**Hand-over after the visit: feed-axis servo motor**

The customer builds machining centres and wants an AC servo motor for horizontal feed axes, 6,000 a year. No brake is needed.

**Duty**
- 5 kW: 15.9 N m continuous at 3,000 rpm, 47.7 N m in short peaks, 6,000 rpm at most.
- Rotor inertia below 8 kg cm², because the axes reverse constantly. Cogging below 1% of rated torque, peak to peak.
- Shaft load: 980 N sideways at the middle of the shaft end, with 490 N along it. Each bearing should last 12,000 hours at 3,000 rpm.

**What it fits**
- Flange 130 mm square, pilot 110 h7 in a 5 mm recess, four M8 screws on a 145 mm circle. The body stays within the flange's square, apart from the cable connections.
- Plain shaft, 24 h6, standing out 55 mm, for a clamping coupling.
- At most 250 mm behind the mounting face and 135 mm above the shaft's axis. At most 20 kg, as one fitter lifts it.
- Their 200 V class three-phase amplifier: 30 A continuous, 110 A peak.
- Their cables come from above: a four-contact power plug, shell size 22, and a ten-contact quick-lock signal plug.

**Surroundings**
- Coolant spray, air to 40 °C. IP67 with both plugs on. The shaft's passage is excluded, since the machine shields it.
- It bolts to an aluminium plate about 550 mm square and 30 mm thick.
- Position and turn count must survive a power cut without a battery.
- Cable sockets and position sensing must be replaceable without drawing the rotor.

**Money and making**
- Cost to make: 300 euros. Tools must be written off within three years.
- Our motor works builds it. It has nobody to lay windings by hand.

## Design

**What the brief asks of the parts**

- Rated power checks: 15.9 N m × 314 rad/s = 5.0 kW.
- The bearing centres stand 10.5 and 176 mm behind the mounting face. The side load acts 27.5 mm in front of it, so the front bearing carries 980 × (1 + 38/165.5) = 1,205 N and the rear 225 N.
- The 490 N along the shaft can pull or push, so one bearing must be held both ways.

**Decisions**

**1. A slim rotor that still fits the length.** The rotor is 50 mm across on a 127 mm core. Its surface shear is T/(2πr²L), or 32 kPa rated and 96 kPa at peak. As solid steel, 50 mm across and 136 mm long, it has 6.6 kg cm²; with the shaft's ends that is about 7.
- At equal torque, a 60 mm rotor would be shorter but have 6.6 × 1.44 = 9.5 kg cm², over the limit.
- A 40 mm rotor would need a 198 mm core and put the motor's end 298 mm behind the face, past 250.

**2. Ten poles against twelve teeth.** They give 60 small cogs a turn; eight poles would give 24 larger ones. A stepped notch in each tooth's face lowers the cogging further, to an estimated 0.06 N m.

**3. A stator that opens for the winding machine.** The slot's mouth is only 1.8 mm wide at the bore, and the enamelled wire is 1.7 mm, so no winding nozzle can enter a closed ring.
- Separate teeth would open the slots, but mean 12 × 254 = 3,048 pieces to keep in order and make round.
- Each sheet instead carries all twelve teeth, joined by eleven 0.6 mm hinges and one keyed seam. The pack opens, is wound, and closes on its own cut faces.
- Varnish bonds the sheets, since interlocks would short them. The sheet is 0.5 mm M400-50A: 0.35 mm would lose less heat but take 363 sheets instead of 254, against the cost aim.

**4. Turns set by the amplifier.** Each coil has 25 turns, with two coils in series in each of two parallel paths. The estimate is 25.4 A for rated torque and 100 A for peak. With 22 turns the peak would need 114 A, over the amplifier's 110. Each coil takes 7.5 m of 1.6 mm wire, about 0.092 Ω hot, so the copper loses 12 × 12.7² × 0.092 = 178 W. The total is estimated at 340 W.

**5. The frame as heat path and grip.** The frame is extruded 6063-T6. Iron would add about 0.42 litres × 4.5 kg = 1.9 kg in this piece alone and conduct heat far worse.
- It is shrunk on with 0.2 mm of interference. With the frame at 110 °C and the core at 120 °C, 0.09 mm remains.
- Hollow corners leave 8.4 mm from each M8 screw's axis to the frame, enough for a 16 mm washer.
- Four M5 screws hold each bracket, 68.7 mm from the axis. At 5 kN each and friction of 0.15 they hold 206 N m, against 47.7.

**6. Magnets that stay on at 6,000 rpm.** Twenty N48UH magnets, flat below and arched above, sit between ribs on the bonded core. One pulls outward with 0.0156 kg × 0.0234 m × 628² = 144 N, or 0.18 MPa on its bond. A 0.15 mm glass band backs the bond and leaves 0.35 mm to the teeth. Alone it would carry 10 × 144/(2π × 63 × 0.15) = 24 MPa, against several hundred for such banding.

**7. Bearings: load in front, location at the rear.** The front is a 6206, rated 19.5 kN: (19,500/1,205)³ million turns is about 23,500 hours. A 6205 there would give about 8,700, too few. The rear is a 6205, rated 14 kN. A push of 490 N and the wave washer's 130 N add up there. With C3 clearance the equivalent load is 0.46 × 225 + 1.4 × 620 = 970 N, which gives about 16,600 hours.
- The rear bearing is clamped, so the encoder's 1.8 mm optical gap barely moves. Located at the front, the gap would shift by about 188 × (23 − 12)×10⁻⁶ × 90 = 0.19 mm when warm, as aluminium grows more than steel.
- The front bearing slides against a wave washer.
- The C45 shaft is most stressed at its 24 mm step: 16 MPa in bending and 18 MPa in torsion, about 35 MPa combined. Even tripled for the sharp corner that is 105 MPa, under the roughly 250 MPa that C45 bears in fatigue.

**8. Position without a battery.** A reflective glass disc and a small magnet turn on a hub at the shaft's end. One board is to read the disc and count turns on the energy of a generating element; its sensors and that element aren't in the model yet. A steel dish in the cover keeps stray fields off. Disc, board and dish sit behind their own adapter plate, clear of the rotor's bearings.

**9. Leads that let the socket come off.** A heavy-copper ring board joins the coils, so nobody routes coil ends by hand. Three phase leads and an earth lead rise through a 52 × 17 mm window into a separate box and coil there. The power socket can then lift 30 mm for soldering.

**10. Coolant kept out at every joint.** The round joints have 1.5 mm O-rings in 1.15 mm rebates, squeezed 23%. The flat joints have 1 mm gaskets in 0.8 mm recesses, squeezed 20%, with metal clamped on metal.

**How each family is made**

- Stator and rotor sheets: stamped in carbide dies, baked into packs.
- Frame: extruded, sawn, bored and tapped. Its registers are turned after shrinking, true to the stator's bore.
- Front bracket: gravity die-cast A356, because its 12 mm ears are solid and pressure casting could leave pores there.
- Rear bracket, connector box, adapter plate and encoder cover: pressure die-cast A380 with drafted walls, machined only at seats, faces and holes.
- End insulators: moulded PPS-GF40. Slot films and gaskets: die-cut. Ring board and encoder board: etched FR4.
- Shaft: turned and ground. Hub and brass balance rings: turned.
- Bearing retainer: blanked. Shield: drawn.
- Bought: bearings, magnets, code disc, sockets, seals, terminals, resin and screws.

**Order of assembly**

1. Open the stator pack, fit liners and insulators, wind it and close it round a mandrel.
2. Slide in the phase separators, shrink on the frame and turn its registers.
3. Solder the ring board and pour the resin.
4. Build, band and balance the rotor, then press it into the rear bracket's bearing.
5. Run both in from the rear and pass the leads through the window.
6. Press on the front bearing, whose 62 mm ring can't pass the 51 mm bore. Fit the front bracket.
7. Fit the box, and solder and seat the power socket.
8. Fit adapter, disc and board, align the encoder to the poles, and close the cover.

For service, four screws free the power socket and four the encoder cover. The encoder must be aligned again after its disc is changed.

**Check against the brief**

| Target | Verdict |
|---|---|
| Flange, body within its square, pilot, shaft, plugs | Flange, body, pilot and power plug met; the pilot is 3 mm high. Shaft open: only its outer 50 mm is 24 h6, so the coupling must clear the 28 mm neck behind, or the neck must change. Signal plug open: the buyer must name its series and pin order |
| 250 mm behind the face | Met: 227 |
| 135 mm above the axis | Met: 118.3 |
| 20 kg | Met: the pieces weigh about 14.5; 17 declared |
| 15.9 and 47.7 N m within 30 and 110 A | To be tested; estimates 25.4 and 100 A |
| 6,000 rpm | To be tested |
| Inertia below 8 kg cm² | Met: about 7 |
| Cogging below 1% | To be tested; estimate 0.4% |
| Shaft loads, 12,000 hours | Met on bearing fatigue; grease life when hot to be tested |
| IP67, shaft excluded | To be tested |
| Air at 40 °C | To be tested; winding estimated at 130 °C on the plate given, its resin is class 155 |
| Position kept without a battery | To be tested, once the board's parts are chosen and drawn |
| Service without drawing the rotor | Met |
| No hand-laid windings | Met |
| 300 euros, tools in three years | Not costed; parts, labour and tools spread over 18,000 motors must be priced before release. 0.5 mm sheet, extrusion, die castings and catalogue parts serve it |

**Trade-offs and open points**

- At 200 V, peak torque lasts only to about 2,500 rpm. Above 4,000 rpm even the rated torque falls off, as the amplifier weakens the field. The buyer must say whether peaks are needed at 3,000 rpm: that would take about 21 turns and 120 A, over the 110.
- The encoder board may reach 110 °C with parts of the 125 °C grade, so the amplifier must trip at 120 °C; the buyer has yet to confirm that theirs can.
- Outside the frame's O-rings only 1.0 mm of metal remains at the hollow corners. The extrusion's tolerance comes off that, so the least wall must be worked out, and the profile thickened if it falls short.
- When cold, the frame's thinnest wall carries an estimated 150 MPa from the shrink fit, and 6063-T6 may yield at 170. That needs a test, and before it a sum at the tightest fit; if it reaches the yield, the interference must come down.
- The shaft has no oil seal, so the machine's shielding matters.

design.py (build123d, millimetres) builds the pieces and their assembly, and ends with product, the parts list, where each made piece names the folder of its shop programs. Its other words: bodies: what moves as one, the first standing still; joins: how the copies of a body hold; joints: a tree, each at 0 in the pose drawn; flexible: thin and springy; cables: drawn only; order: each copy with the way it comes from, and how far; show: about six seconds of the product at work; stands: false if it is held, hung or bolted down; mounted: what a wall, door or bench holds; in_place: wound, tied or threaded where it sits; carries: the load of its use; yearly: how many are made in a year; spec: the ratings, loads, sizes and flows of such a product; drives: what moves each axis; tools: tool points with their payload. Part 1 of 2:

FILE: design.py
"""AC servo motor: 5 kW, 15.9 N m at 3000 rpm, 130 mm flange, plain shaft, no brake, IP67.

Round pieces are built along their own Z, which runs toward the encoder, with Y up.
A name that ends in _AT is a distance behind the mounting face.
"""

import functools
import math

from build123d import *


VOLTS, RATED_AMPS = 200, 25

# Shop allowances
STOCK, POURED_STOCK = 0.5, 1  # on faces that are machined, of pressure and of gravity die castings
DRAFT, CORE_DRAFT = 1, 2.5
LEAD_IN = 0.5
SLIP, TIGHT = 0.06, 0.05  # on the diameter, of spigots and of pressed rings
BEARING_GRIP, BEARING_PLAY = 0.012, 0.02  # k5 journals, H7 seats
PITCH = {2.5: 0.45, 3: 0.5, 4: 0.7, 5: 0.8}
CLEAR = {2.5: 2.9, 3: 3.4, 4: 4.5, 5: 5.5}
CORD, CORD_ROOM, CORD_DEPTH = 1.5, 1.9, 1.15  # O-rings and their rebates
GASKET, GASKET_GAP, GASKET_ROOM = 1, 0.8, 0.4  # flat gaskets lie in recesses, so that the screws clamp metal on metal

# Outline of the body
SIDE = 130
AXIS_HEIGHT = SIDE / 2
RIB_EDGE, RELIEF_R, RIB_R = 41.5, 13, 1  # the hollow corners give room for the mounting screws
GROOVE_OFFSET, GROOVE_W, GROOVE_DEPTH, GROOVE_R = 26, 8, 3, 1.5
TIE = (-33.5, 60)  # first of the four M5 screws at each end
FRAME_AT, REAR_AT, ADAPTER_AT, COVER_AT, END_AT = 18, 158, 187, 196, 227

# Stator
TEETH, CORE_D, BORE_D = 12, 122, 51
SHEET, SHEETS = 0.5, 254
STACK = SHEET * SHEETS
TOOTH_W, TOOTH_ROOT, YOKE = 9.5, 26.9, 48
TIP_ANGLE, TIP_T = 13, 0.6
NOTCHES = ((2.6, 0.4), (1.2, 0.8))  # width and depth of the two steps against cogging, tuned to the magnets' arch and the slots' mouths
BACK_MOUTH, BACK_W, BACK_DEPTH = 5.4, 6, 1.8
HINGE_T, HINGE_HOLE, HINGE_NOTCH_D, HINGE_NOTCH_DEPTH = 0.6, 2, 4, 0.3  # the web that links two teeth lies clear of the frame
KEY_D, KEY_RADIUS, KEY_PAST = 4, 55, 0.3  # the seam's round tongue stands past its middle in the next tooth, and so locks the ring
JOINT = 0.02
LINER_T, LINER_LAP, LINER_LEG, LINER_RETURN = 0.25, 2, 5, 2.2
SEPARATOR_FROM, SEPARATOR_W, SEPARATOR_FRONT, SEPARATOR_REAR = 26.5, 23, 6, 8
DRUM_R, DRUM_WALL = 1.5, 1.6
DRUM_H = LINER_LAP + DRUM_R
LIP_W, LIP_T, LIP_H = 9.3, 1.1, 5.5
CHEEK_W, CHEEK_T, CHEEK_H, LEAD_CHEEK_H = 24.2, 2, 10, 14
ENTRY_W, ENTRY_FLOOR, ENTRY_L = 2, 2.5, 5.4  # the coil's start passes through the cheek
PEG, PEG_L = 1.6, 3
WIRE_D, ENAMEL, WIRE_PITCH, LEAD_L = 1.6, 0.05, 1.73, 17.5  # IEC 60317 grade 2, 1.706 over the enamel at most
CROSS_RISE = (0, 0.5, 1, 2.4)  # of the wire that steps from turn to turn, at each level
TURNS = [(0, row, 0) for row in range(12)] + [(1, row, 1) for row in range(7, -1, -1)] + [(2, 1, 2)] + [(2, row, 3) for row in range(2, 6)]  # layer, row, level at which the wire crosses to it
RING_OD, RING_ID, RING_T, RING_HOLE = 110, 73, 2.4, 1.9  # the connection ring
PHASE_PCD, PHASE_ANGLES = 91, (117, 87, 57)
PIN_D, PIN_HOLE, PIN_OUT, BARREL_D, BARREL_L, BARREL_H, STRANDS_D = 2.6, 2.8, 0.6, 4.8, 5.5, 5, 3.1
SLEEVE_D, SLEEVE_L = 5.5, 6
RESIN_D, RESIN_ID, RESIN_STEP_D, RESIN_COVER, RESIN_GAP = 113.5, 52, 71.6, 2, 0.7

# Frame
FRAME_L = REAR_AT - FRAME_AT
FRAME_BORE = CORE_D - 0.2  # shrunk on at 200 C; with the frame at 110 C and the core at 120 C, 0.09 of grip is left
FRAME_LAND_D, FRAME_LAND_L, FRAME_RAW_D = 120, 3, 119  # the core stops on the land
FRAME_THREAD = 11.5
FRAME_REGISTER_D, REGISTER_EDGE = 122.3, 0.3  # H7, turned true to the stator's bore after shrinking
SPIGOT_D, SPIGOT_L, ROOM_D = FRAME_REGISTER_D - SLIP, 4, 117
STACK_GAP = 1.5  # behind the core, which is stacked to height within one sheet
STACK_AT = REAR_AT - SPIGOT_L - STACK_GAP - STACK

# Rotor
POLES, ROTOR_D = 10, 50
MAGNET_W, MAGNET_T, MAGNET_EDGE, MAGNET_L, BOND = 13, 3, 1.6, 63, 0.05
FLAT = ROTOR_D / 2 - MAGNET_T - BOND
ROTOR_CORE_D, ROTOR_BORE = 47.2, 34
BAND_T, BALANCE_T = 0.15, 4.5
SHAFT_D, SHAFT_OUT, SHAFT_USABLE, SHAFT_CHAMFER = 24, 55, 50, 1  # 24 h6
NECK_D, FRONT_SHOULDER_D, REAR_SHOULDER_D = 28, 38, 31
STUB_D, STUB_END_AT, STUB_THREAD = 10, 194.5, 7
CENTRE_D = 4

# Bearings as bore, outside, width and outside of the inner ring
FRONT_BEARING, REAR_BEARING = (30, 62, 16, 40.2), (25, 52, 15, 33.6)
WAVE_OD, WAVE_ID, WAVE_T, WAVE_H = 61.6, 52.3, 0.7, 2.6  # 5.5 high when free: 130 N as fitted
SHIM = (61.8, 50, 0.2)  # DIN 988; keeps the wave washer off the aluminium
WAVE_AT = -0.3
FRONT_BEARING_AT = WAVE_AT + SHIM[2] + WAVE_H
FRONT_SHOULDER_AT = FRONT_BEARING_AT + FRONT_BEARING[2]
FRONT_HUB_END = FRONT_SHOULDER_AT - 2  # clears the coil heads
REAR_LIP, PINCH = 3.5, 0.15  # the bearing stands out of its seat, so that the retainer clamps it
REAR_BEARING_AT = ADAPTER_AT - REAR_LIP - REAR_BEARING[2]
CLIP_AT, CLIP_T, CLIP_GROOVE_D, CLIP_GROOVE_W = ADAPTER_AT - REAR_LIP, 1.2, 23.9, 1.3  # DIN 471
CLIP_BACK, CLIP_LUG, CLIP_EYE = 3, 4.4, 2
RETAINER_OD, RETAINER_ID, RETAINER_T, RETAINER_PCD, RETAINER_THREAD = 70, 45, 2, 60, 7

# Front bracket
PILOT_D, PILOT_H = 110, 3  # 110 h7
MOUNT_PCD, MOUNT_HOLE, MOUNT_SEAT_D, MOUNT_SEAT_DEPTH = 145, 9, 18, 0.5  # four M8 screws with ISO 7089 washers
CORNER_D, EAR_T, EAR_BLEND = 165, 12, 4
NOTCH_W, NOTCH_DEPTH, NOTCH_R = 12.5, 7.5, 1.5
PILOT_ID, WEB_AT, WEB_T, FRONT_HUB_D, NOSE_H, SHAFT_GAP = 100, 0.5, 8.5, 72, 2.8, 0.3  # the web carries the shaft's load and the heat to the mounting face
RIBS, RIB_T, FRONT_RIB_END = 8, 4, 14

# Rear bracket
REAR_L = ADAPTER_AT - REAR_AT
REAR_RIB_R, REAR_EDGE_R, SEAT_H, PAD_R = 2, 1.2, 0.5, 2.5
PAD_W, PAD_L, PAD_H, PAD_CORNER_R, PAD_EDGE_R = 89, 26.5, 16.5, 3, 0.8  # the block under the connector box
REAR_WALL, REAR_HUB_D, BOSS_D, REAR_RIB_H, REGISTER_D = 5.5, 62, 8, 6, 44
POCKET_WALL, POCKET_R, POCKET_INNER_D, POCKET_FROM, POCKET_DEPTH, SCREW_LAND = 1.8, 1.2, 126.6, 22, 25, 3  # the cored corners
TIE_CORE_W, SIDE_POCKET_DEPTH = 6.4, 22  # the screws' holes are cored, with walls that carry their force
WINDOW_W, WINDOW_L, WINDOW_R, WINDOW_AT = 52, 17, 3.5, 172
EARTH, EARTH_ANGLE, EARTH_BOSS_H, EARTH_SEAT_D, EARTH_THREAD = (13, 36), 90, 4, 14, 6.2

# Connector box and power receptacle
BOX_AT, BOX_SIDE, BOX_H, BOX_R, BOX_EDGE_R, BOX_DRAFT = 163.5, 46, 31, 4, 1.5, 1.4
FOOT_W, FOOT_L, FOOT_T, FOOT_R, HOOD_H, SCALLOP_R = 88, PAD_L, 4, 2.5, 8, 5
FOOT_SCREW_Y, FOOT_SCREWS_AT, FOOT_THREAD = 39.5, (163, 180.5), 8.3
BOX_ROOM, BOX_RECESS_D, BOX_FLOOR, HOOD_ROOM_W, BOX_THREAD = 35, 39.6, 3, 62, 6.3
RAIL_SPAN, TONGUE_D = 71, 10  # the foot stands on two rails, with the gasket between them
COLUMN_CORE_D, COLUMN_CORE_H, PILOT_CORE_D, PILOT_CORE_H = 5.6, 18, 2.5, 7  # the corners are cored from both ends
POWER_FLANGE, POWER_FLANGE_T, POWER_HOLES = 41.3, 2.5, 31.75  # MIL-DTL-5015 square flange, shell 22
POWER_THREAD_D, POWER_THREAD_PITCH, POWER_THREAD_FROM, POWER_THREADS = 34.925, 25.4 / 18, 7, 5  # shell 22, 1 3/8-18 UNEF
POWER_H, POWER_NOSE_D, POWER_MOUTH_D = 21.5, 33.2, 29  # the nose passes the coupling nut's 33.4 bore
POWER_LOCK = (2.4, 0.9, 15.6, 20, -148, 130)  # quick-lock grooves: width, depth, lowest height, lead, angle of the inner end and sweep
POWER_TAIL_D, POWER_TAIL_L, POWER_INSERT_D, POWER_INSERT_H = 30, 5, 27, 7
POWER_PIN_D, POWER_PIN_SPAN, POWER_PIN_H, CUP_D, CUP_L = 3.6, 11.6, 19, 5.2, 4

# Encoder housing
ADAPTER_T, COVER_L = COVER_AT - ADAPTER_AT, END_AT - COVER_AT
PLATE, PLATE_CORNER_D, PLATE_T, PLATE_R = 84, 105, 7.5, 1
ADAPTER_SCREW, COVER_SCREW, ADAPTER_THREAD = (-30, 36), (-36.5, 27.5), 7
CUP_OD, CUP_R, CUP_BLEND = 70.6, 3, 1.5
SIGNAL_PAD_W, SIGNAL_PAD_H, SIGNAL_PAD_T, SIGNAL_NECK_W, SIGNAL_ROOT_W = 25, 43, 2.7, 22.6, 27
REGISTER_L, REGISTER_BORE, ADAPTER_WEB, ADAPTER_BORE = 3, 38, (1.5, 5.5), 16
COLLAR_D, COLLAR_H, COLLAR_BORE, COVER_WALL, COVER_RECESS = 74, 3, 67, 3, 4
POST_PCD, POST_D, POST_ANGLE, POST_THREAD = 52, 6.5, 30, 5.2
CHANNEL_W, CHANNEL_H = 16, 35.8
SIGNAL_AT, SIGNAL_D, SIGNAL_H, SIGNAL_EDGE = 214, 15, 8.5, 0.3
SIGNAL_LOCK = (1.8, 0.6, 4, 22, -160, 85)  # quick-lock grooves: width, depth, lowest height, lead, angle of the inner end and sweep
SIGNAL_FLANGE, SIGNAL_FLANGE_T, SIGNAL_HOLES, SIGNAL_THREAD = (23.5, 22), 2, (18, 15.6), 4.7
SIGNAL_MOUTH_D, SIGNAL_TAIL_D, SIGNAL_TAIL_L, SIGNAL_HOLE, SIGNAL_RECESS_D, SIGNAL_INSERT_D = 12.4, 11.6, 4, 12, 18.5, 10.4
SIGNAL_PIN_D, SIGNAL_PIN_PITCH, SIGNAL_PIN_H, SIGNAL_PIN_TAIL = 1, 2.4, 7.3, 7

# Inside the encoder
HUB_D, HUB_GRIP, HUB_WEB, HUB_SEAT, HUB_FLANGE_T, HUB_BOSS_H = 14.5, 6.5, 2, 3.5, 2.5, 1
DISC_OD, DISC_ID, DISC_T, TRACK_R = 36, 16, 1, 15
COUNT_MAGNET = (12, 8, 3)
DISC_AT, COUNT_MAGNET_AT = STUB_END_AT + HUB_SEAT, STUB_END_AT + HUB_WEB
SENSOR_H, OPTICAL_GAP = 0.9, 1.8
BOARD_AT = DISC_AT + DISC_T + OPTICAL_GAP + SENSOR_H
BOARD_D, BOARD_T, BOARD_HOLE = 60, 1.6, 2.7
SOCKET, SOCKET_MOUTH, SOCKET_KEY, SOCKET_Y, SOCKET_FLOOR, SOCKET_PITCH, PLUG_H = (12.1, 4, 5.6), (9.5, 3), 0.75, 22, 1.5, 2, 6
SHIELD_D, SHIELD_H, SHIELD_T, SHIELD_R = 61, 6, 1, 2.5

# The leads' slack
LEAD_D, SIGNAL_WIRE_D = 3.1, 0.9
POWER_LIFT = 30  # the receptacle lifts out so far to be soldered, with its cups 21 above the box
LEAD_WAYS = (  # U, V, W and earth coil round the box, all the same way, in bends of three diameters' radius
    ((6.5, -13.5, 5), (10, -11, 10), (15, -2, 12.5), (13, 5.5, 11), (5.5, 9.5, 10), (-4, 7.5, 15)),
    ((4, 9.5, 3.5), (-5.5, 9, 6), (-12, -5, 5), (-4.5, -12.5, 5), (5.5, -10, 5), (9.5, 0.5, 9.5)),
    ((8, 16, -1), (-0.5, 14, 5), (-12, 8.5, 5), (-14, -4, 8), (-6, -10, 9.5), (2, -8.5, 12.5)),
    ((12.5, 9.5, -0.5), (8, 12, 8.5), (-1, 15, 10.5), (-11.5, 8.5, 8.5), (-12, 0, 9.5), (-8.5, -5, 14)),
)
LOOP_R, LOOP_Y, LOOP_AT, LOOP_PITCH = 13, 8, 215, 1.3  # the cover lifts off far enough to reach the plug

M5_WASHER, M4_WASHER = (8.8, 1.6), (7, 1.2)  # DIN 7980: outside, section
LUG_HOLE, LUG_W, LUG_T, LUG_L, LUG_BARREL = 4.3, 8.5, 1.7, 20, 7

UP = (Align.CENTER, Align.CENTER, Align.MIN)
DOWN = (Align.CENTER, Align.CENTER, Align.MAX)


def polar(radius, angle):
    return radius * math.cos(math.radians(angle)), radius * math.sin(math.radians(angle))


def pinwheel(x, y):
    return [(x, y), (-y, x), (-x, -y), (y, -x)]


def corners(length, width):
    return [(a * length / 2, b * width / 2) for a, b in ((1, 1), (-1, 1), (-1, -1), (1, -1))]


def level(points, z):
    return [(x, y, z) for x, y in points]


def drill_depth(d, thread):
    return thread + 2.5 * PITCH[d]


def half_section(points):
    """A sketch to revolve about Z, from (diameter, z) or (diameter, z, corner radius)."""
    with BuildSketch(Plane.XZ) as section:
        with BuildLine():
            Polyline([(p[0] / 2, p[1]) for p in points], close=True)
        make_face()
        for d, z, radius in (p for p in points if len(p) == 3):
            fillet(section.vertices().sort_by_distance((d / 2, z, 0))[0], radius)
    return section.sketch


def tapped_hole(d, thread):
    """The room of a blind metric thread that runs down from z = 0."""
    core, depth = d - PITCH[d], drill_depth(d, thread)
    with BuildPart() as hole:
        revolve(half_section([(0, 0), (d, 0), (d, -thread), (core, -thread), (core, -depth), (0, -depth - 0.18 * core)]), Axis.Z)
    return hole.part


def core_pin(d, depth, draft=CORE_DRAFT):
    """A tapered pin of a die, d across at z = 0 and running down."""
    with BuildPart() as pin:
        Cone(d / 2 - depth * math.tan(math.radians(draft)), d / 2, depth, align=DOWN)
    return pin.part


def lean(height, draft=CORE_DRAFT):
    """What a diameter changes over a drafted height."""
    return 2 * height * math.tan(math.radians(draft))


def body_outline(radius, grooved=False):
    with BuildSketch() as outline:
        Rectangle(SIDE, SIDE)
        with Locations(corners(2 * RIB_EDGE + SIDE, 2 * RIB_EDGE + SIDE)):
            RectangleRounded(SIDE, SIDE, RELIEF_R, mode=Mode.SUBTRACT)
        if grooved:
            with PolarLocations(SIDE / 2, 4):
                with Locations((0, GROOVE_OFFSET), (0, -GROOVE_OFFSET)):
                    RectangleRounded(2 * GROOVE_DEPTH, GROOVE_W, GROOVE_R, mode=Mode.SUBTRACT)
        fillet([v for v in outline.vertices() if max(abs(v.X), abs(v.Y)) > SIDE / 2 - 0.01], radius)
    return outline.sketch


def plate_outline(inset=0):
    with BuildSketch() as outline:
        Rectangle(PLATE - 2 * inset, PLATE - 2 * inset)
        Circle(PLATE_CORNER_D / 2 - inset, mode=Mode.INTERSECT)
        fillet(outline.vertices(), PAD_R)
    return outline.sketch


# Stator

SHOE = polar(BORE_D / 2 + TIP_T, 90 - TIP_ANGLE)
SLOT_FLOOR = YOKE / math.cos(math.pi / TEETH)
HINGE_RADIUS = CORE_D / 2 - HINGE_NOTCH_DEPTH - HINGE_T - HINGE_HOLE / 2
NOTCH_RADIUS = CORE_D / 2 - HINGE_NOTCH_DEPTH + HINGE_NOTCH_D / 2
JOINT_ANGLES = [(k + 0.5) * 360 / TEETH for k in range(TEETH)]  # the first is the seam, the others are hinges
HINGES = [polar(HINGE_RADIUS, 90 + angle) for angle in JOINT_ANGLES[1:]]


def slot_outline(mouth):
    """A slot that lies along Y, from the radius of its mouth to the yoke."""
    flank = [Vector(p).rotate(Axis.Z, 180 / TEETH) for p in (polar(mouth, 90 - TIP_ANGLE), SHOE, (TOOTH_W / 2, TOOTH_ROOT), (TOOTH_W / 2, YOKE))]
    return [*[(-p.X, p.Y) for p in flank], (0, SLOT_FLOOR), *[(p.X, p.Y) for p in reversed(flank)]]


def back_groove(top):
    """The dovetail by which the winder holds a tooth."""
    floor = CORE_D / 2 - BACK_DEPTH
    return [(-BACK_W / 2, floor), (BACK_W / 2, floor), (BACK_MOUTH / 2, top), (-BACK_MOUTH / 2, top)]


def core_back(notch_angles):
    """The outside of the core, with a shallow notch behind each of those joints."""
    with BuildSketch() as back:
        Circle(CORE_D / 2)
        with PolarLocations(0, TEETH):
            Polygon(*back_groove(CORE_D / 2), align=None, mode=Mode.SUBTRACT)
        with Locations([polar(NOTCH_RADIUS, 90 + angle) for angle in notch_angles]):
            Circle(HINGE_NOTCH_D / 2, mode=Mode.SUBTRACT)
    return back.sketch


def core_bore():
    """With the stepped notch of each tooth."""
    with BuildSketch() as bore:
        Circle(BORE_D / 2)
        with PolarLocations(0, TEETH // 2, angular_range=180):
            for width, depth in NOTCHES:
                Rectangle(width, BORE_D + 2 * depth)
    return bore.sketch


def seam():
    """The cut along Y where the ring opens, round its tongue."""
    with BuildSketch() as cut:
        with Locations((0, YOKE)):
            Rectangle(JOINT, CORE_D / 2 - YOKE, align=(Align.CENTER, Align.MIN))
        with Locations((KEY_PAST, KEY_RADIUS)):
            Circle((KEY_D + JOINT) / 2)
            Circle((KEY_D - JOINT) / 2, mode=Mode.SUBTRACT)
        with Locations((-JOINT / 2, KEY_RADIUS)):
            Rectangle(KEY_D, 2 * KEY_D, align=(Align.MAX, Align.CENTER), mode=Mode.SUBTRACT)
    return cut.sketch


def make_lamination():
    """Twelve T-shaped teeth, linked by eleven hinges and a keyed seam. The bonded pack opens flat to be wound, and closes again.

    Varnish bonds the sheets, since interlocks would short them.
    """
    with BuildPart() as lamination:
        with BuildSketch():
            add(core_back(JOINT_ANGLES))
            add(core_bore(), mode=Mode.SUBTRACT)
            with Locations([Rot(0, 0, angle) for angle in JOINT_ANGLES]):
                Polygon(*slot_outline(BORE_D / 2 - TIP_T), align=None, mode=Mode.SUBTRACT)
            with Locations(HINGES):
                Circle(HINGE_HOLE / 2, mode=Mode.SUBTRACT)
            with Locations([Rot(0, 0, angle) * Pos(0, HINGE_RADIUS) for angle in JOINT_ANGLES[1:]]):
                Rectangle(JOINT, HINGE_RADIUS - YOKE, align=(Align.CENTER, Align.MAX), mode=Mode.SUBTRACT)
            add(seam(), rotation=JOINT_ANGLES[0], mode=Mode.SUBTRACT)
        extrude(amount=SHEET)
    return lamination.part


PEGS = [(side * (CHEEK_W - PEG - 0.6) / 2, YOKE - PEG / 2) for side in (1, -1)]


@functools.cache
def make_end_insulator(cheek_h=CHEEK_H):
    """Sits on the end of a tooth: a drum between a lip and a cheek, with two pegs under the yoke."""
    inner = TOOTH_ROOT - LIP_T / 2
    with BuildPart() as insulator:
        with Locations((0, (inner + YOKE + CHEEK_T / 2) / 2)):
            Box(TOOTH_W, YOKE + CHEEK_T / 2 - inner, DRUM_H, align=UP)
        fillet(insulator.edges().filter_by(Axis.Y).group_by(Axis.Z)[-1], DRUM_R)
        for y, width, thickness, height in ((inner, LIP_W, LIP_T, LIP_H), (YOKE + CHEEK_T / 2, CHEEK_W, CHEEK_T, cheek_h)):
            with BuildSketch():
                with Locations((0, y)):
                    Rectangle(width, thickness)
            extrude(amount=height, taper=DRAFT)
        with Locations([(x, y + CHEEK_T / 4) for x, y in PEGS]):
            Box(PEG, PEG + CHEEK_T / 2, LINER_LAP, align=UP)
        with Locations(level(PEGS, 0)):
            Box(PEG, PEG, PEG_L, align=DOWN)
        with BuildSketch():
            with Locations((0, (TOOTH_ROOT + YOKE) / 2)):
                RectangleRounded(TOOTH_W - 2 * DRUM_WALL, YOKE - TOOTH_ROOT - 1, 1)
        extrude(amount=DRUM_H - DRUM_WALL, taper=2 * CORE_DRAFT, mode=Mode.SUBTRACT)
    return insulator.part


def make_lead_insulator():
    """The rear one. Its cheek carries the connection ring, and has a slot for the coil's start."""
    with BuildPart() as insulator:
        add(make_end_insulator(LEAD_CHEEK_H))
        with BuildSketch(Plane.XY.offset(ENTRY_FLOOR)):
            with Locations((START_LEAD[0], YOKE + CHEEK_T / 2)):
                Rectangle(ENTRY_W, CHEEK_T + 0.2)
        extrude(amount=LEAD_CHEEK_H, taper=-DRAFT, mode=Mode.SUBTRACT)
    return insulator.part


LINER_L, LINER_FLANK = STACK + 2 * LINER_LAP, YOKE - TOOTH_ROOT
SHOE_ANGLE = math.degrees(math.atan2(SHOE[0] - TOOTH_W / 2, TOOTH_ROOT - SHOE[1]))
SEPARATOR_L = SEPARATOR_FRONT + STACK + SEPARATOR_REAR


def liner_corners():
    """The liner's back, from the end of its return to the end of its leg, and then its face."""
    root = Vector(0, -LINER_FLANK)
    end, across = root + Vector(polar(LINER_RETURN, SHOE_ANGLE - 90)), Vector(polar(LINER_T, SHOE_ANGLE))
    back = [end, root, Vector(0, 0), Vector(LINER_LEG, 0)]
    face = [end + across, root + Vector(LINER_T, LINER_T * math.tan(math.radians(SHOE_ANGLE / 2))), Vector(LINER_T, -LINER_T), Vector(LINER_LEG, -LINER_T)]
    return back, face


def make_slot_liner():
    """Film over the shoe, along the tooth's flank and under the yoke; the upper fold's outside corner is the origin."""
    back, face = liner_corners()
    with BuildPart() as liner:
        with BuildSketch() as section:
            Polygon(*face, *reversed(back), align=None)
            for side, radius in ((face, LINER_T), (back, 2 * LINER_T)):
                fillet([section.vertices().sort_by_distance(fold)[0] for fold in side[1:3]], radius)
        extrude(amount=LINER_L / 2, both=True)
    return liner.part


def make_phase_separator():
    """Film that stands between the two coils of a slot, and between their heads."""
    with BuildPart() as separator:
        with BuildSketch():
            RectangleRounded(SEPARATOR_L, SEPARATOR_W, 2)
        extrude(amount=LINER_T)
    return separator.part


def separator_places():
    """In the middle of each slot, from the front of the core."""
    upright = Plane((LINER_T / 2, SEPARATOR_FROM + SEPARATOR_W / 2, SEPARATOR_L / 2 - SEPARATOR_FRONT), x_dir=(0, 0, 1), z_dir=(-1, 0, 0)).location
    return [Rot(0, 0, (k + 0.5) * 360 / TEETH) * upright for k in range(TEETH)]


def wire_place(layer, row):
    """Each layer lies in the grooves of the one below."""
    clear = LINER_T + WIRE_PITCH / 2
    return TOOTH_W / 2 + clear + layer * WIRE_PITCH * math.sqrt(3) / 2, YOKE - clear - (row + layer % 2 / 2) * WIRE_PITCH


def wire_radius(layer):
    return wire_place(layer, 0)[0] - TOOTH_W / 2 + DRUM_R


def coil_head(layer, tier=0):
    """How far the wire's middle stands beyond the stack."""
    return LINER_LAP + wire_radius(layer) + CROSS_RISE[tier]


START_LEAD, END_LEAD = (-wire_place(0, 0)[0], wire_place(0, 0)[1] + ENTRY_L), wire_place(*TURNS[-1][:2])
PHASE_PINS = [polar(PHASE_PCD / 2, angle) for angle in PHASE_ANGLES]


def coil_corners():
    """The wire's way as (corner, bend radius). It enters through the cheek, and each turn steps to the next at the rear."""
    way = [(Vector(*START_LEAD, STACK + LEAD_L), 0)]
    way += [(Vector(START_LEAD[0], y, STACK + coil_head(0)), wire_radius(0)) for y in (START_LEAD[1], wire_place(0, 0)[1])]
    for (layer, row, _), following in zip(TURNS, TURNS[1:] + [None]):
        (x, y), radius = wire_place(layer, row), wire_radius(layer)
        way += [(Vector(side * x, y, -coil_head(layer)), radius) for side in (-1, 1)]
        if following:
            next_layer, next_row, tier = following
            (next_x, next_y), height = wire_place(next_layer, next_row), STACK + coil_head(next_layer, tier)
            way += [(Vector(x, y, height), radius), (Vector(-next_x, next_y, height), wire_radius(next_layer))]
    return way + [(Vector(*END_LEAD, STACK + LEAD_L), 0)]


def make_coil():
    """25 turns of enamelled wire in three layers. The second stops short of the front bearing, so that resin covers it there."""
    way = coil_corners()
    with BuildPart() as coil:
        with BuildLine() as path:
            here = way[0][0]
            for (before, _), (corner, radius), (after, _) in zip(way, way[1:], way[2:]):
                coming, going = (corner - before).normalized(), (after - corner).normalized()
                Line(here, corner - coming * radius)
                here = corner + going * radius
                TangentArc(corner - coming * radius, here, tangent=coming)
            Line(here, way[-1][0])
        with BuildSketch(Plane(way[0][0])):
            Circle(WIRE_D / 2 + ENAMEL)
        sweep(path=path.line)
    return coil.part


def lead_places(lead):
    """Where that lead of each of the twelve coils stands."""
    return [tuple(Vector(lead).rotate(Axis.Z, k * 360 / TEETH))[:2] for k in range(TEETH)]


def make_connection_ring():
    """Heavy-copper board that joins the coils in a star with two parallel paths."""
    with BuildPart() as ring:
        with BuildSketch():
            Circle(RING_OD / 2)
            Circle(RING_ID / 2, mode=Mode.SUBTRACT)
            with Locations(lead_places(START_LEAD) + lead_places(END_LEAD)):
                Circle(RING_HOLE / 2, mode=Mode.SUBTRACT)
            with Locations(PHASE_PINS):
                Circle(PIN_HOLE / 2, mode=Mode.SUBTRACT)
        extrude(amount=RING_T)
    return ring.part


def make_phase_terminal():
    """Right-angle crimp terminal that is soldered into a board."""
    with BuildPart() as terminal:
        Cylinder(PIN_D / 2, RING_T + PIN_OUT, align=DOWN)
        Cylinder(BARREL_D / 2 - 0.3, BARREL_H, align=UP)
        with BuildSketch(Plane.XZ.offset(BARREL_D / 2)):
            with Locations((0, BARREL_H)):
                Circle(BARREL_D / 2)
        extrude(amount=-BARREL_L - BARREL_D / 2)
        with BuildSketch(Plane.XZ.offset(-BARREL_L)):
            with Locations((0, BARREL_H)):
                Circle(STRANDS_D / 2)
        extrude(amount=LUG_BARREL, mode=Mode.SUBTRACT)
    return terminal.part


def make_terminal_sleeve():
    """Shrunk over a terminal's barrel, in the terminal's coordinates."""
    with BuildPart() as sleeve:
        with BuildSketch(Plane.XZ.offset(-BARREL_D / 2)):
            with Locations((0, BARREL_H)):
                Circle(SLEEVE_D / 2)
                Circle((BARREL_D - TIGHT) / 2, mode=Mode.SUBTRACT)
        extrude(amount=-SLEEVE_L)
    return sleeve.part


def tooth_room():
    """What a wound tooth takes up in the resin."""
    reach, rim = WIRE_PITCH / 2 + 0.02, YOKE + 0.3
    (_, root), (liner_end, _) = wire_place(0, 11), liner_corners()[1][:2]
    with BuildPart() as room:
        for layer, tier, inner in ((0, 0, 11), (1, 1, 7), (2, 3, 5)):  # each layer's highest crossing and innermost row
            (x, y), front, rear = wire_place(layer, inner), coil_head(layer) + reach, coil_head(layer, tier) + reach
            with BuildSketch(Plane.XZ.offset(-rim)):
                with Locations((0, (STACK + rear - front) / 2)):
                    RectangleRounded(2 * (x + reach), STACK + front + rear, DRUM_R + 1)
            extrude(amount=rim - y + reach + 0.1 * (layer == 0))
        with Locations((0, root - reach, STACK)):
            Box(2 * (wire_place(1, 0)[0] + reach), 4 * WIRE_PITCH, coil_head(1, 1) + reach, align=(Align.CENTER, Align.MIN, Align.MIN))  # the step to the second layer
        with Locations((0, TOOTH_ROOT, STACK / 2)):
            Box(TOOTH_W + 2 * liner_end.X + 0.1, 2 * LINER_RETURN, LINER_L + 0.1)
        with Locations((0, YOKE, STACK / 2)):
            Box(TOOTH_W + 2 * LINER_LEG + 0.1, 2 * LINER_T + 0.1, LINER_L + 0.1)
        for y, width, thickness, front, rear in ((TOOTH_ROOT - LIP_T, TOOTH_W, 2 * LIP_T, LIP_H, LIP_H), (YOKE + CHEEK_T / 2, CHEEK_W, CHEEK_T, CHEEK_H, LEAD_CHEEK_H)):
            with Locations((0, y, 0)):
                Box(width, thickness, front, align=DOWN)
            with Locations((0, y, STACK)):
                Box(width, thickness, rear, align=UP)
        with Locations([(0, YOKE - PEG / 2, z) for z in ((LINER_LAP - PEG_L) / 2 + STACK, (PEG_L - LINER_LAP) / 2)]):
            Box(CHEEK_W - 0.3, PEG + 0.1, LINER_LAP + PEG_L + 0.2)
        with Locations((0, YOKE + CHEEK_T, STACK / 2)):
            Box(TOOTH_W / 2, 0.4, STACK + 2 * DRUM_H)  # the insulators' gate marks
        with Locations((START_LEAD[0], YOKE, STACK + ENTRY_FLOOR)):
            Box(ENTRY_W + 0.1, ENTRY_L, 2 * wire_radius(0), align=(Align.CENTER, Align.MIN, Align.MIN))
        with Locations(level([START_LEAD, END_LEAD], STACK + DRUM_H)):
            Cylinder(RING_HOLE / 2, LEAD_L - DRUM_H + 0.1, align=UP)
    return room.part


def resin_bars():
    """The back grooves, the slots and the hinges' holes."""
    with BuildSketch() as bars:
        with PolarLocations(0, TEETH):
            Polygon(*back_groove(math.sqrt(FRAME_BORE**2 - BACK_MOUTH**2) / 2), align=None)
        with PolarLocations(0, TEETH, start_angle=JOINT_ANGLES[0]):
            Polygon(*slot_outline(BORE_D / 2 + 0.1), align=None)
        with Locations(HINGES):
            Circle(HINGE_HOLE / 2)
    return bars.sketch


def make_encapsulation():
    """Resin in the slots and back grooves, and over both coil heads and the connection ring."""
    ring, front, land = STACK + LEAD_CHEEK_H, FRONT_RIB_END + RESIN_GAP - STACK_AT, -FRAME_LAND_L
    top, shelf, rear_step = ring + RING_T + RESIN_COVER, ring - 0.5, STACK + coil_head(1, 1) + RESIN_COVER
    hub, bearing = FRONT_HUB_D + RESIN_GAP, FRONT_BEARING[1] + 2 * RESIN_GAP
    hub_step, bearing_step = (end + RESIN_GAP - STACK_AT for end in (FRONT_HUB_END, FRONT_SHOULDER_AT))
    with BuildPart() as resin:
        revolve(half_section([(RESIN_ID, 0), (FRAME_LAND_D, 0), (FRAME_LAND_D, land), (RESIN_D, land), (RESIN_D, front), (hub + 1, front), (hub, hub_step), (bearing, hub_step), (bearing - 1, bearing_step), (RESIN_ID, bearing_step)]), Axis.Z)
        revolve(half_section([(RESIN_ID, STACK), (RESIN_D, STACK), (RESIN_D, top), (RESIN_STEP_D, top), (RESIN_STEP_D, shelf), (RESIN_STEP_D - 3, shelf), (RESIN_STEP_D - 4, rear_step), (RESIN_ID, rear_step)]), Axis.Z)
        extrude(resin_bars(), amount=STACK)
        with PolarLocations(0, TEETH):
            add(tooth_room(), mode=Mode.SUBTRACT)
        with Locations(separator_places()):
            add(make_phase_separator(), mode=Mode.SUBTRACT)
        revolve(half_section([(RING_ID, ring), (RING_OD, ring), (RING_OD, ring + RING_T), (RING_ID, ring + RING_T)]), Axis.Z, mode=Mode.SUBTRACT)
        with Locations(level(PHASE_PINS, ring - PIN_OUT - 0.1)):
            Cylinder(BARREL_D / 2 - 0.3, CHEEK_H, align=UP, mode=Mode.SUBTRACT)
    return resin.part


# Frame and brackets

def frame_mouth():
    """Each end as (diameter, depth): the O-ring's rebate and the register."""
    rebate = FRAME_REGISTER_D + 2 * CORD_ROOM
    return [(rebate, 0), (rebate, CORD_DEPTH), (FRAME_REGISTER_D + 2 * REGISTER_EDGE, CORD_DEPTH), (FRAME_REGISTER_D, CORD_DEPTH + REGISTER_EDGE), (FRAME_REGISTER_D, STACK_AT - FRAME_AT - FRAME_LAND_L)]


def frame_bore():
    """The turned bore as (diameter, z) from the front: mouth, land, seat of the core with its lead-in, mouth."""
    land = STACK_AT - FRAME_AT
    middle = [(FRAME_LAND_D, land - FRAME_LAND_L), (FRAME_LAND_D, land), (FRAME_BORE, land), (FRAME_BORE, land + STACK + LEAD_IN)]
    return frame_mouth() + middle + [(d, FRAME_L - z) for d, z in reversed(frame_mouth())]


def make_frame():
    with BuildPart() as frame:
        extrude(body_outline(RIB_R, grooved=True), amount=FRAME_L)
        revolve(half_section([(0, 0), *frame_bore(), (0, FRAME_L)]), Axis.Z, mode=Mode.SUBTRACT)
        with Locations(level(pinwheel(*TIE), FRAME_L)):
            add(tapped_hole(5, FRAME_THREAD), mode=Mode.SUBTRACT)
        with Locations(level(pinwheel(*TIE), 0)):
            add(tapped_hole(5, FRAME_THREAD), rotation=(180, 0, 0), mode=Mode.SUBTRACT)
    return frame.part


MOUNT_HOLES = [polar(MOUNT_PCD / 2, 45 + 90 * k) for k in range(4)]


def corner_relief():
    """The room behind a mounting ear, with its blend."""
    with BuildPart() as relief:
        with BuildSketch(Plane.XY.offset(EAR_T)):
            with Locations((RIB_EDGE + SIDE / 4, RIB_EDGE + SIDE / 4)):
                RectangleRounded(SIDE / 2, SIDE / 2, RELIEF_R)
        extrude(amount=FRAME_AT, taper=-DRAFT)
        fillet(relief.edges().group_by(Axis.Z)[0], EAR_BLEND)
    return relief.part


def screw_notch():
    """Sinks a screw's head under the mounting face, open to the flange's edge."""
    with BuildPart() as notch:
        with BuildSketch(Plane.XY.offset(-POURED_STOCK)):
            with Locations((TIE[0], TIE[1] + NOTCH_W / 2)):
                SlotCenterToCenter(NOTCH_W, NOTCH_W + 0.4, rotation=90)
        extrude(amount=NOTCH_DEPTH + POURED_STOCK, taper=CORE_DRAFT)
        fillet(notch.edges().group_by(Axis.Z)[-1], NOTCH_R)
    return notch.part


def rib(inner, outer, base, height):
    """A drafted rib along X that rises from z = base, or hangs from it if height is negative."""
    with BuildPart() as web:
        with BuildSketch(Plane.XY.offset(base)):
            with Locations(((inner + outer) / 2, 0)):
                Rectangle(outer - inner, RIB_T + lean(abs(height)) / 2)
        extrude(amount=height, taper=CORE_DRAFT)
    return web.part


@functools.cache
def front_bracket_casting():
    """Poured into a die, as its ears are solid; parted at the back of the ears."""
    stock = POURED_STOCK
    floor, rim, seat = WEB_AT + WEB_T, FRAME_AT + SPIGOT_L + stock, FRONT_BEARING[1] - 2 * stock
    hub, nose, pilot = FRONT_HUB_END + stock, -NOSE_H, -PILOT_H - stock
    with BuildPart() as casting:
        with BuildSketch(Plane.XY.offset(EAR_T)) as ears:
            Rectangle(SIDE, SIDE)
            Circle(CORNER_D / 2, mode=Mode.INTERSECT)
            fillet(ears.vertices(), PAD_R)
        extrude(ears.sketch, amount=-EAR_T - stock, taper=DRAFT)
        extrude(ears.sketch, amount=FRAME_AT - EAR_T + stock, taper=CORE_DRAFT)
        with PolarLocations(0, 4):
            add([corner_relief(), screw_notch()], mode=Mode.SUBTRACT)
        revolve(half_section([(0, pilot), (PILOT_D + 2 * stock, pilot), (PILOT_D + 2.3 * stock, -stock), (PILOT_D, FRAME_AT), (SPIGOT_D + 2.3 * stock, FRAME_AT), (SPIGOT_D + 2 * stock, rim), (0, rim)]), Axis.Z)
        revolve(half_section([(0, pilot), (PILOT_ID, pilot), (PILOT_ID - lean(WEB_AT - pilot, 10), WEB_AT, 1.5), (FRONT_HUB_D, WEB_AT, 1.5), (FRONT_HUB_D - lean(WEB_AT - nose, 30), nose, 1.5), (0, nose)]), Axis.Z, mode=Mode.SUBTRACT)
        revolve(half_section([(0, rim), (ROOM_D, rim), (ROOM_D - lean(rim - floor), floor, 2), (FRONT_HUB_D, floor, 2), (FRONT_HUB_D - lean(hub - floor), hub), (seat, hub), (seat - lean(hub, 2), WAVE_AT + stock, 2), (0, WAVE_AT + stock)]), Axis.Z, mode=Mode.SUBTRACT)
        with Locations((0, 0, WAVE_AT + stock)):
            add(core_pin(NECK_D - stock, PILOT_H + 2), mode=Mode.SUBTRACT)
        with PolarLocations(0, RIBS):
            add(rib(FRONT_HUB_D / 2 - 2, ROOM_D / 2 + 1, floor - 1, FRONT_RIB_END - floor + 1))
            add(rib(FRONT_HUB_D / 2 - 3, PILOT_ID / 2 + 1, WEB_AT + 1, nose - WEB_AT - 0.5))
    return casting.part


def make_front_bracket():
    far, seat, end = 2 * SIDE, FRONT_BEARING[1] + BEARING_PLAY, FRAME_AT + SPIGOT_L
    with BuildPart() as bracket:
        add(front_bracket_casting())
        revolve(half_section([(far, 0), (PILOT_D, 0), (PILOT_D, LEAD_IN - PILOT_H), (PILOT_D - 2 * LEAD_IN, -PILOT_H), (0, -PILOT_H), (0, -EAR_T), (far, -EAR_T)]), Axis.Z, mode=Mode.SUBTRACT)
        revolve(half_section([(far, FRAME_AT), (SPIGOT_D, FRAME_AT), (SPIGOT_D, end - REGISTER_EDGE), (SPIGOT_D - 2 * REGISTER_EDGE, end), (PILOT_D, end), (PILOT_D, end + 2), (far, end + 2)]), Axis.Z, mode=Mode.SUBTRACT)
        revolve(half_section([(0, end), (FRONT_HUB_D, end), (FRONT_HUB_D, FRONT_HUB_END), (seat + 2 * LEAD_IN, FRONT_HUB_END), (seat, FRONT_HUB_END - LEAD_IN), (seat, WAVE_AT), (0, WAVE_AT)]), Axis.Z, mode=Mode.SUBTRACT)
        Hole(NECK_D / 2 + SHAFT_GAP)
        with Locations(level(MOUNT_HOLES, EAR_T - MOUNT_SEAT_DEPTH)):
            Hole(MOUNT_HOLE / 2)
            Cylinder(MOUNT_SEAT_D / 2, EAR_T, align=UP, mode=Mode.SUBTRACT)
        with Locations(pinwheel(*TIE)):
            Hole(CLEAR[5] / 2)
    return bracket.part


RETAINER_SCREWS = [polar(RETAINER_PCD / 2, math.degrees(math.atan2(*ADAPTER_SCREW[::-1])) + 90 * k) for k in range(4)]
FOOT_SCREWS = [(side * FOOT_SCREW_Y, at) for at in FOOT_SCREWS_AT for side in (1, -1)]
REAR_FLOOR, REAR_HUB_END = REAR_L - REAR_WALL, REAR_BEARING_AT + PINCH - REAR_AT
EARTH_SEAT = REAR_FLOOR - EARTH_BOSS_H


def corner_pocket(start=POCKET_FROM, end=RIB_EDGE - POCKET_WALL, depth=POCKET_DEPTH):
    """Cores one side of a corner from the joint face, outside the O-ring."""
    with BuildPart() as pocket:
        with BuildSketch(Plane.XY.offset(-STOCK)) as mouth:
            with Locations((start, 0)):
                Rectangle(end - start, SIDE / 2 - POCKET_WALL, align=(Align.MIN, Align.MIN))
            Circle(POCKET_INNER_D / 2, mode=Mode.SUBTRACT)
            fillet(mouth.vertices(), POCKET_R)
        extrude(amount=depth, taper=2)
    return pocket.part


def box_pad():
    """The raised block that carries the connector box. It stands out of both upper corners, and stops short of the rear face."""
    with BuildPart() as pad:
        with BuildSketch(Plane.XY.offset(-STOCK)):
            with Locations((0, SIDE / 2 - PAD_H)):
                Rectangle(PAD_W, PAD_H + 2 * STOCK, align=(Align.CENTER, Align.MIN))
        extrude(amount=PAD_L + STOCK, taper=DRAFT)
        fillet(pad.edges().filter_by(Axis.X).sort_by(Axis.Y)[:2], PAD_CORNER_R)
        fillet([e for e in pad.edges() if abs(e.center().X) > RIB_EDGE and e.center().Y < SIDE / 2 and e.center().Z > 0], PAD_EDGE_R)
    return pad.part


@functools.cache
def rear_bracket_casting():
    """Parted at the joint face; a slide forms the window for the leads."""
    rim, hub, back = -SPIGOT_L - STOCK, REAR_HUB_END - STOCK, REAR_L + STOCK
    seat, lip = REAR_BEARING[1] - 2 * STOCK, REAR_L - REAR_LIP - STOCK
    with BuildPart() as casting:
        with BuildSketch(Plane.XY.offset(-STOCK)):
            add(body_outline(REAR_RIB_R))
        extrude(amount=REAR_L - SEAT_H + STOCK, taper=DRAFT)
        fillet(casting.edges().group_by(Axis.Z)[-1], REAR_EDGE_R)
        with BuildSketch(Plane.XY.offset(REAR_L - SEAT_H)):
            add(plate_outline(inset=0.3))
        extrude(amount=SEAT_H + STOCK, taper=2 * CORE_DRAFT)
        add(box_pad())
        revolve(half_section([(0, rim), (SPIGOT_D + STOCK, rim), (SPIGOT_D + 2 * STOCK, -STOCK), (0, -STOCK)]), Axis.Z)
        revolve(half_section([(0, rim), (ROOM_D, rim), (ROOM_D - lean(REAR_FLOOR - rim, 1.5), REAR_FLOOR, 2), (REAR_HUB_D, REAR_FLOOR, 2), (REAR_HUB_D - lean(REAR_FLOOR - hub), hub), (seat, hub), (seat - lean(lip - hub, DRAFT), lip, 1), (REGISTER_D - 2 * STOCK, lip), (REGISTER_D - 3 * STOCK, back), (0, back)]), Axis.Z, mode=Mode.SUBTRACT)
        with PolarLocations(0, 4, start_angle=math.degrees(math.atan2(*ADAPTER_SCREW[::-1]))):
            add(rib(REAR_HUB_D / 2 - 2, ROOM_D / 2 + 1, REAR_FLOOR + 1, -REAR_RIB_H - 1))
        with PolarLocations(0, 3, start_angle=180, angular_range=270):
            add(rib(REAR_HUB_D / 2 - 2, ROOM_D / 2 + 1, REAR_FLOOR + 1, -REAR_RIB_H - 1))
        with Locations(level(RETAINER_SCREWS, REAR_FLOOR + 1)):
            add(core_pin(BOSS_D - 1, REAR_FLOOR + 1 - hub, 1.5))
        with Locations(level(pinwheel(*ADAPTER_SCREW), REAR_FLOOR + 1)):
            add(core_pin(BOSS_D, REAR_RIB_H + 3.8))
        with Locations((*EARTH, REAR_FLOOR + 1)):
            add(core_pin(BOSS_D + 1.5, EARTH_BOSS_H + 1 + STOCK))
        near, far = -TIE[0] - TIE_CORE_W / 2, -TIE[0] + TIE_CORE_W / 2
        with PolarLocations(0, 4):
            add(corner_pocket(near, far).mirror(Plane.YZ), mode=Mode.SUBTRACT)
        with PolarLocations(0, 3, start_angle=90, angular_range=270):
            add([corner_pocket(), corner_pocket(end=near - POCKET_WALL, depth=SIDE_POCKET_DEPTH).mirror(Plane.YZ)], mode=Mode.SUBTRACT)
        add(corner_pocket(WINDOW_W / 2 + POCKET_WALL, FOOT_SCREW_Y - SCREW_LAND), mode=Mode.SUBTRACT)
        add(lead_window(), mode=Mode.SUBTRACT)
    return casting.part


def lead_window():
    with BuildPart() as window:
        with BuildSketch(Plane.XZ.offset(-SIDE / 2 - 2)):
            with Locations((0, WINDOW_AT - REAR_AT)):
                RectangleRounded(WINDOW_W, WINDOW_L, WINDOW_R)
        extrude(amount=SIDE / 2 + 2 - YOKE, taper=CORE_DRAFT)
    return window.part

def make_rear_bracket():
    far, seat, lip = 2 * SIDE, REAR_BEARING[1] + BEARING_PLAY, REAR_L - REAR_LIP
    rebate, face = REGISTER_D + 2 * CORD_ROOM, RETAINER_OD + 2
    with BuildPart() as bracket:
        add(rear_bracket_casting())
        revolve(half_section([(far, 0), (SPIGOT_D, 0), (SPIGOT_D, REGISTER_EDGE - SPIGOT_L), (SPIGOT_D - 2 * REGISTER_EDGE, -SPIGOT_L), (0, -SPIGOT_L), (0, -EAR_T), (far, -EAR_T)]), Axis.Z, mode=Mode.SUBTRACT)
        revolve(half_section([(0, 0), (face, 0), (face, REAR_HUB_END), (seat + 2 * LEAD_IN, REAR_HUB_END), (seat, REAR_HUB_END + LEAD_IN), (seat, lip), (REGISTER_D, lip), (REGISTER_D, REAR_L - CORD_DEPTH),
                              (rebate, REAR_L - CORD_DEPTH), (rebate, REAR_L), (far, REAR_L), (far, REAR_L + 2), (0, REAR_L + 2)]), Axis.Z, mode=Mode.SUBTRACT)
        split(bisect_by=Plane.XZ.offset(-SIDE / 2))
        with Locations(pinwheel(*TIE)):
            Hole(CLEAR[5] / 2)
        with Locations(level(pinwheel(*ADAPTER_SCREW), REAR_L)):
            add(tapped_hole(4, ADAPTER_THREAD), mode=Mode.SUBTRACT)
        with Locations(level(RETAINER_SCREWS, REAR_HUB_END)):
            add(tapped_hole(3, RETAINER_THREAD), rotation=(180, 0, 0), mode=Mode.SUBTRACT)
        with Locations((*EARTH, EARTH_SEAT)):
            Cylinder(EARTH_SEAT_D / 2, 2, align=DOWN, mode=Mode.SUBTRACT)
            add(tapped_hole(4, EARTH_THREAD), rotation=(180, 0, 0), mode=Mode.SUBTRACT)
        with Locations([(x, SIDE / 2, at - REAR_AT) for x, at in FOOT_SCREWS]):
            add(tapped_hole(4, FOOT_THREAD), rotation=(-90, 0, 0), mode=Mode.SUBTRACT)
    return bracket.part


def make_bearing_retainer():
    with BuildPart() as retainer:
        with BuildSketch():
            Circle(RETAINER_OD / 2)
            Circle(RETAINER_ID / 2, mode=Mode.SUBTRACT)
            with Locations(RETAINER_SCREWS):
                Circle(CLEAR[3] / 2, mode=Mode.SUBTRACT)
        extrude(amount=RETAINER_T)
    return retainer.part


# Rotor

CORE_SEAT_AT, CORE_SEAT_END = STACK_AT - BALANCE_T, STACK_AT + STACK + BALANCE_T


def shaft_profile():
    """The turned outline as (diameter, z), from the output end."""
    front, rear = FRONT_BEARING[0] + BEARING_GRIP, REAR_BEARING[0] + BEARING_GRIP
    seat, step, c = ROTOR_BORE + TIGHT, SHAFT_USABLE - SHAFT_OUT, LEAD_IN
    output = [(SHAFT_D - 2 * SHAFT_CHAMFER, -SHAFT_OUT), (SHAFT_D, SHAFT_CHAMFER - SHAFT_OUT), (SHAFT_D, step), (NECK_D - 2 * c, step), (NECK_D, step + c), (NECK_D, FRONT_BEARING_AT - 1)]
    drive_end = [(front, FRONT_BEARING_AT), (front, FRONT_SHOULDER_AT), (FRONT_SHOULDER_D, FRONT_SHOULDER_AT), (FRONT_SHOULDER_D, CORE_SEAT_AT)]
    core = [(seat, CORE_SEAT_AT), (seat, CORE_SEAT_END), (ROTOR_BORE - 2 * c, CORE_SEAT_END + 4 * c)]
    rear_end = [(REAR_SHOULDER_D, CORE_SEAT_END + 4 * c), (REAR_SHOULDER_D, REAR_BEARING_AT), (rear, REAR_BEARING_AT), (rear, ADAPTER_AT - c), (rear - 2 * c, ADAPTER_AT)]
    stub = [(STUB_D - BEARING_PLAY, ADAPTER_AT), (STUB_D - BEARING_PLAY, STUB_END_AT - c), (STUB_D - 2 * c, STUB_END_AT)]
    return output + drive_end + core + rear_end + stub


SHAFT_GROOVES = [(FRONT_BEARING[0] - 0.6, FRONT_SHOULDER_AT - 2, 2), (ROTOR_BORE - 0.4, CORE_SEAT_AT, 1.1), (REAR_BEARING[0] - 0.6, REAR_BEARING_AT, 2), (CLIP_GROOVE_D, CLIP_AT, CLIP_GROOVE_W)]  # diameter, start, width: three grinding reliefs and the circlip's


def make_shaft():
    with BuildPart() as shaft:
        revolve(half_section([(0, -SHAFT_OUT), *shaft_profile(), (0, STUB_END_AT)]), Axis.Z)
        for d, start, width in SHAFT_GROOVES:
            revolve(half_section([(d, start), (ROTOR_D, start), (ROTOR_D, start + width), (d, start + width)]), Axis.Z, mode=Mode.SUBTRACT)
        with Locations((0, 0, -SHAFT_OUT)):
            Cone(CENTRE_D / 2, 0, CENTRE_D / 2 * math.sqrt(3), align=UP, mode=Mode.SUBTRACT)  # 60 degree centre
        with Locations((0, 0, STUB_END_AT)):
            add(tapped_hole(3, STUB_THREAD), mode=Mode.SUBTRACT)
            Cone(0, CENTRE_D / 2, CENTRE_D / 2 * math.sqrt(3), align=DOWN, mode=Mode.SUBTRACT)
    return shaft.part


def make_rotor_lamination():
    """A ring with ten flats, and ribs between them that locate the magnets. Varnish bonds the sheets into one pack."""
    with BuildPart() as lamination:
        with BuildSketch():
            Circle(ROTOR_CORE_D / 2)
            with PolarLocations(FLAT + MAGNET_T / 2, POLES, start_angle=90):
                Rectangle(MAGNET_T, MAGNET_W + 2 * BOND, mode=Mode.SUBTRACT)
            Circle(ROTOR_BORE / 2, mode=Mode.SUBTRACT)
        extrude(amount=SHEET)
    return lamination.part


def make_magnet():
    """Flat below and arched above."""
    with BuildPart() as magnet:
        with BuildSketch():
            with BuildLine():
                Polyline((-MAGNET_W / 2, MAGNET_EDGE), (-MAGNET_W / 2, 0), (MAGNET_W / 2, 0), (MAGNET_W / 2, MAGNET_EDGE))
                ThreePointArc((MAGNET_W / 2, MAGNET_EDGE), (0, MAGNET_T), (-MAGNET_W / 2, MAGNET_EDGE))
            make_face()
        extrude(amount=MAGNET_L)
    return magnet.part


def make_balance_ring():
    """Stops the magnets' ends; the balancing machine drills its face."""
    with BuildPart() as ring:
        Cylinder(ROTOR_D / 2, BALANCE_T, align=UP)
        Hole(ROTOR_BORE / 2)
        chamfer(ring.edges().filter_by(GeomType.CIRCLE).group_by(SortBy.RADIUS)[0], LEAD_IN)
    return ring.part


def make_magnet_band():
    with BuildPart() as band:
        Cylinder(ROTOR_D / 2 + BAND_T, STACK + 2 * BALANCE_T, align=UP)
        Hole(ROTOR_D / 2)
    return band.part


def make_inner_ring(size):
    bore, _, width, shoulder = size
    with BuildPart() as ring:
        Cylinder(shoulder / 2, width, align=UP)
        Hole(bore / 2)
        fillet(ring.edges().filter_by(GeomType.CIRCLE).group_by(SortBy.RADIUS)[0], 1)
    return ring.part


def make_outer_ring(size):
    """With its balls and both seals."""
    _, outside, width, shoulder = size
    seal, lip = outside - 8, shoulder + 0.6
    with BuildPart() as ring:
        revolve(half_section([(lip, 0.4), (seal, 0.4), (seal, 0), (outside, 0, 1), (outside, width, 1), (seal, width), (seal, width - 0.4), (lip, width - 0.4)]), Axis.Z)
    return ring.part


def wave(radius):
    height = (WAVE_H - WAVE_T) / 2
    return Edge.make_spline([(*polar(radius, a), height + height * math.cos(math.radians(3 * a))) for a in range(0, 360, 10)], periodic=True)


def make_wave_washer():
    with BuildPart() as washer:
        extrude(Face.make_surface_from_curves(wave(WAVE_ID / 2), wave(WAVE_OD / 2)), amount=WAVE_T, dir=(0, 0, 1))
    return washer.part


def make_circlip():
    inner, gap = CLIP_GROOVE_D / 2, 2 * CLIP_EYE
    with BuildPart() as ring:
        with BuildSketch() as flat:
            with Locations((0, 0.2 * CLIP_BACK)):
                Circle(inner + 0.8 * CLIP_BACK)
            with Locations((0, -0.6 * inner)):
                Rectangle(3 * gap, inner + CLIP_LUG, align=(Align.CENTER, Align.MAX))
            Circle(inner + CLIP_LUG, mode=Mode.INTERSECT)
            Circle(inner, mode=Mode.SUBTRACT)
            Rectangle(gap, inner + 2 * CLIP_LUG, align=(Align.CENTER, Align.MAX), mode=Mode.SUBTRACT)
            fillet(flat.vertices(), 0.15 * CLIP_BACK)
            down = math.sqrt((inner + CLIP_LUG - CLIP_EYE) ** 2 - gap**2)
            with Locations((-gap, -down), (gap, -down)):
                Circle(CLIP_EYE / 2, mode=Mode.SUBTRACT)
        extrude(amount=CLIP_T)
    return ring.part


# Connector box: Z is up, X runs toward the encoder, and the origin lies under the receptacle

FOOT_X = REAR_AT - BOX_AT + FOOT_L / 2
FOOT_HOLES = [(at - BOX_AT, y) for y, at in FOOT_SCREWS]
TONGUES = [(FOOT_X, side * RAIL_SPAN / 2) for side in (1, -1)]
POWER_SCREWS = corners(POWER_HOLES, POWER_HOLES)
POWER_PINS = corners(POWER_PIN_SPAN, POWER_PIN_SPAN)
POWER_CONTACTS = dict(zip("BADC", POWER_PINS))  # MIL-DTL-5015 insert 22-22: seen from the plug, A to D run clockwise from the key


def box_room():
    """The hollow that the upper die forms."""
    top = BOX_H + STOCK
    with BuildPart() as room:
        revolve(half_section([(0, top), (BOX_ROOM, top), (BOX_ROOM - lean(top - BOX_FLOOR, 1.8), BOX_FLOOR, 1.5), (0, BOX_FLOOR)]), Axis.Z)
    return room.part


def hood_room():
    """The way for the leads through the foot, which the lower die forms."""
    with BuildPart() as room:
        with BuildSketch(Plane.XY.offset(-STOCK)):
            with Locations((WINDOW_AT - BOX_AT - 0.5, 0)):
                RectangleRounded(WINDOW_L + 1, HOOD_ROOM_W, WINDOW_R)
        extrude(amount=HOOD_H - BOX_FLOOR + STOCK, taper=2 * CORE_DRAFT)
        fillet(room.edges().group_by(Axis.Z)[-1], 1)
    return room.part


@functools.cache
def connector_box_casting():
    with BuildPart() as casting:
        with BuildSketch(Plane.XY.offset(-STOCK)):
            with Locations((FOOT_X, 0)):
                RectangleRounded(FOOT_L, FOOT_W, FOOT_R)
        extrude(amount=HOOD_H + STOCK, taper=BOX_DRAFT)
        fillet(casting.edges().group_by(Axis.Z)[-1], REAR_EDGE_R)
        with BuildSketch(Plane.XY.offset(FOOT_T)):
            with Locations([(x + math.copysign(SCALLOP_R, x - FOOT_X), y + math.copysign(SCALLOP_R, y)) for x, y in FOOT_HOLES]):
                RectangleRounded(4 * SCALLOP_R, 4 * SCALLOP_R, SCALLOP_R - 0.5)
        extrude(amount=HOOD_H, taper=-2 * CORE_DRAFT, mode=Mode.SUBTRACT)
        with BuildSketch(Plane.XY.offset(-STOCK)):
            RectangleRounded(BOX_SIDE, BOX_SIDE, BOX_R)
        extrude(amount=BOX_H + 2 * STOCK, taper=BOX_DRAFT)
        fillet(casting.edges().group_by(Axis.Z)[-1], BOX_EDGE_R)
        fillet([e for e in casting.edges() if abs(abs(e.center().Y) - BOX_SIDE / 2) < 0.4 and -BOX_SIDE / 4 < e.center().X < BOX_SIDE / 2 - 2 and 0 < e.center().Z < HOOD_H + 0.1], CUP_BLEND)
        with BuildSketch(Plane.XY.offset(-STOCK)):
            with Locations((FOOT_X, 0)):
                RectangleRounded(FOOT_L, FOOT_W, FOOT_R)
                Rectangle(FOOT_L, RAIL_SPAN - 2 * STOCK, mode=Mode.SUBTRACT)
        extrude(amount=-GASKET_GAP, taper=BOX_DRAFT)
        add([box_room(), hood_room()], mode=Mode.SUBTRACT)
        with Locations(level(POWER_SCREWS, BOX_H + STOCK)):
            add(core_pin(PILOT_CORE_D, PILOT_CORE_H), mode=Mode.SUBTRACT)
        with Locations(level(POWER_SCREWS, -STOCK)):
            add(core_pin(COLUMN_CORE_D, COLUMN_CORE_H), rotation=(180, 0, 0), mode=Mode.SUBTRACT)
    return casting.part
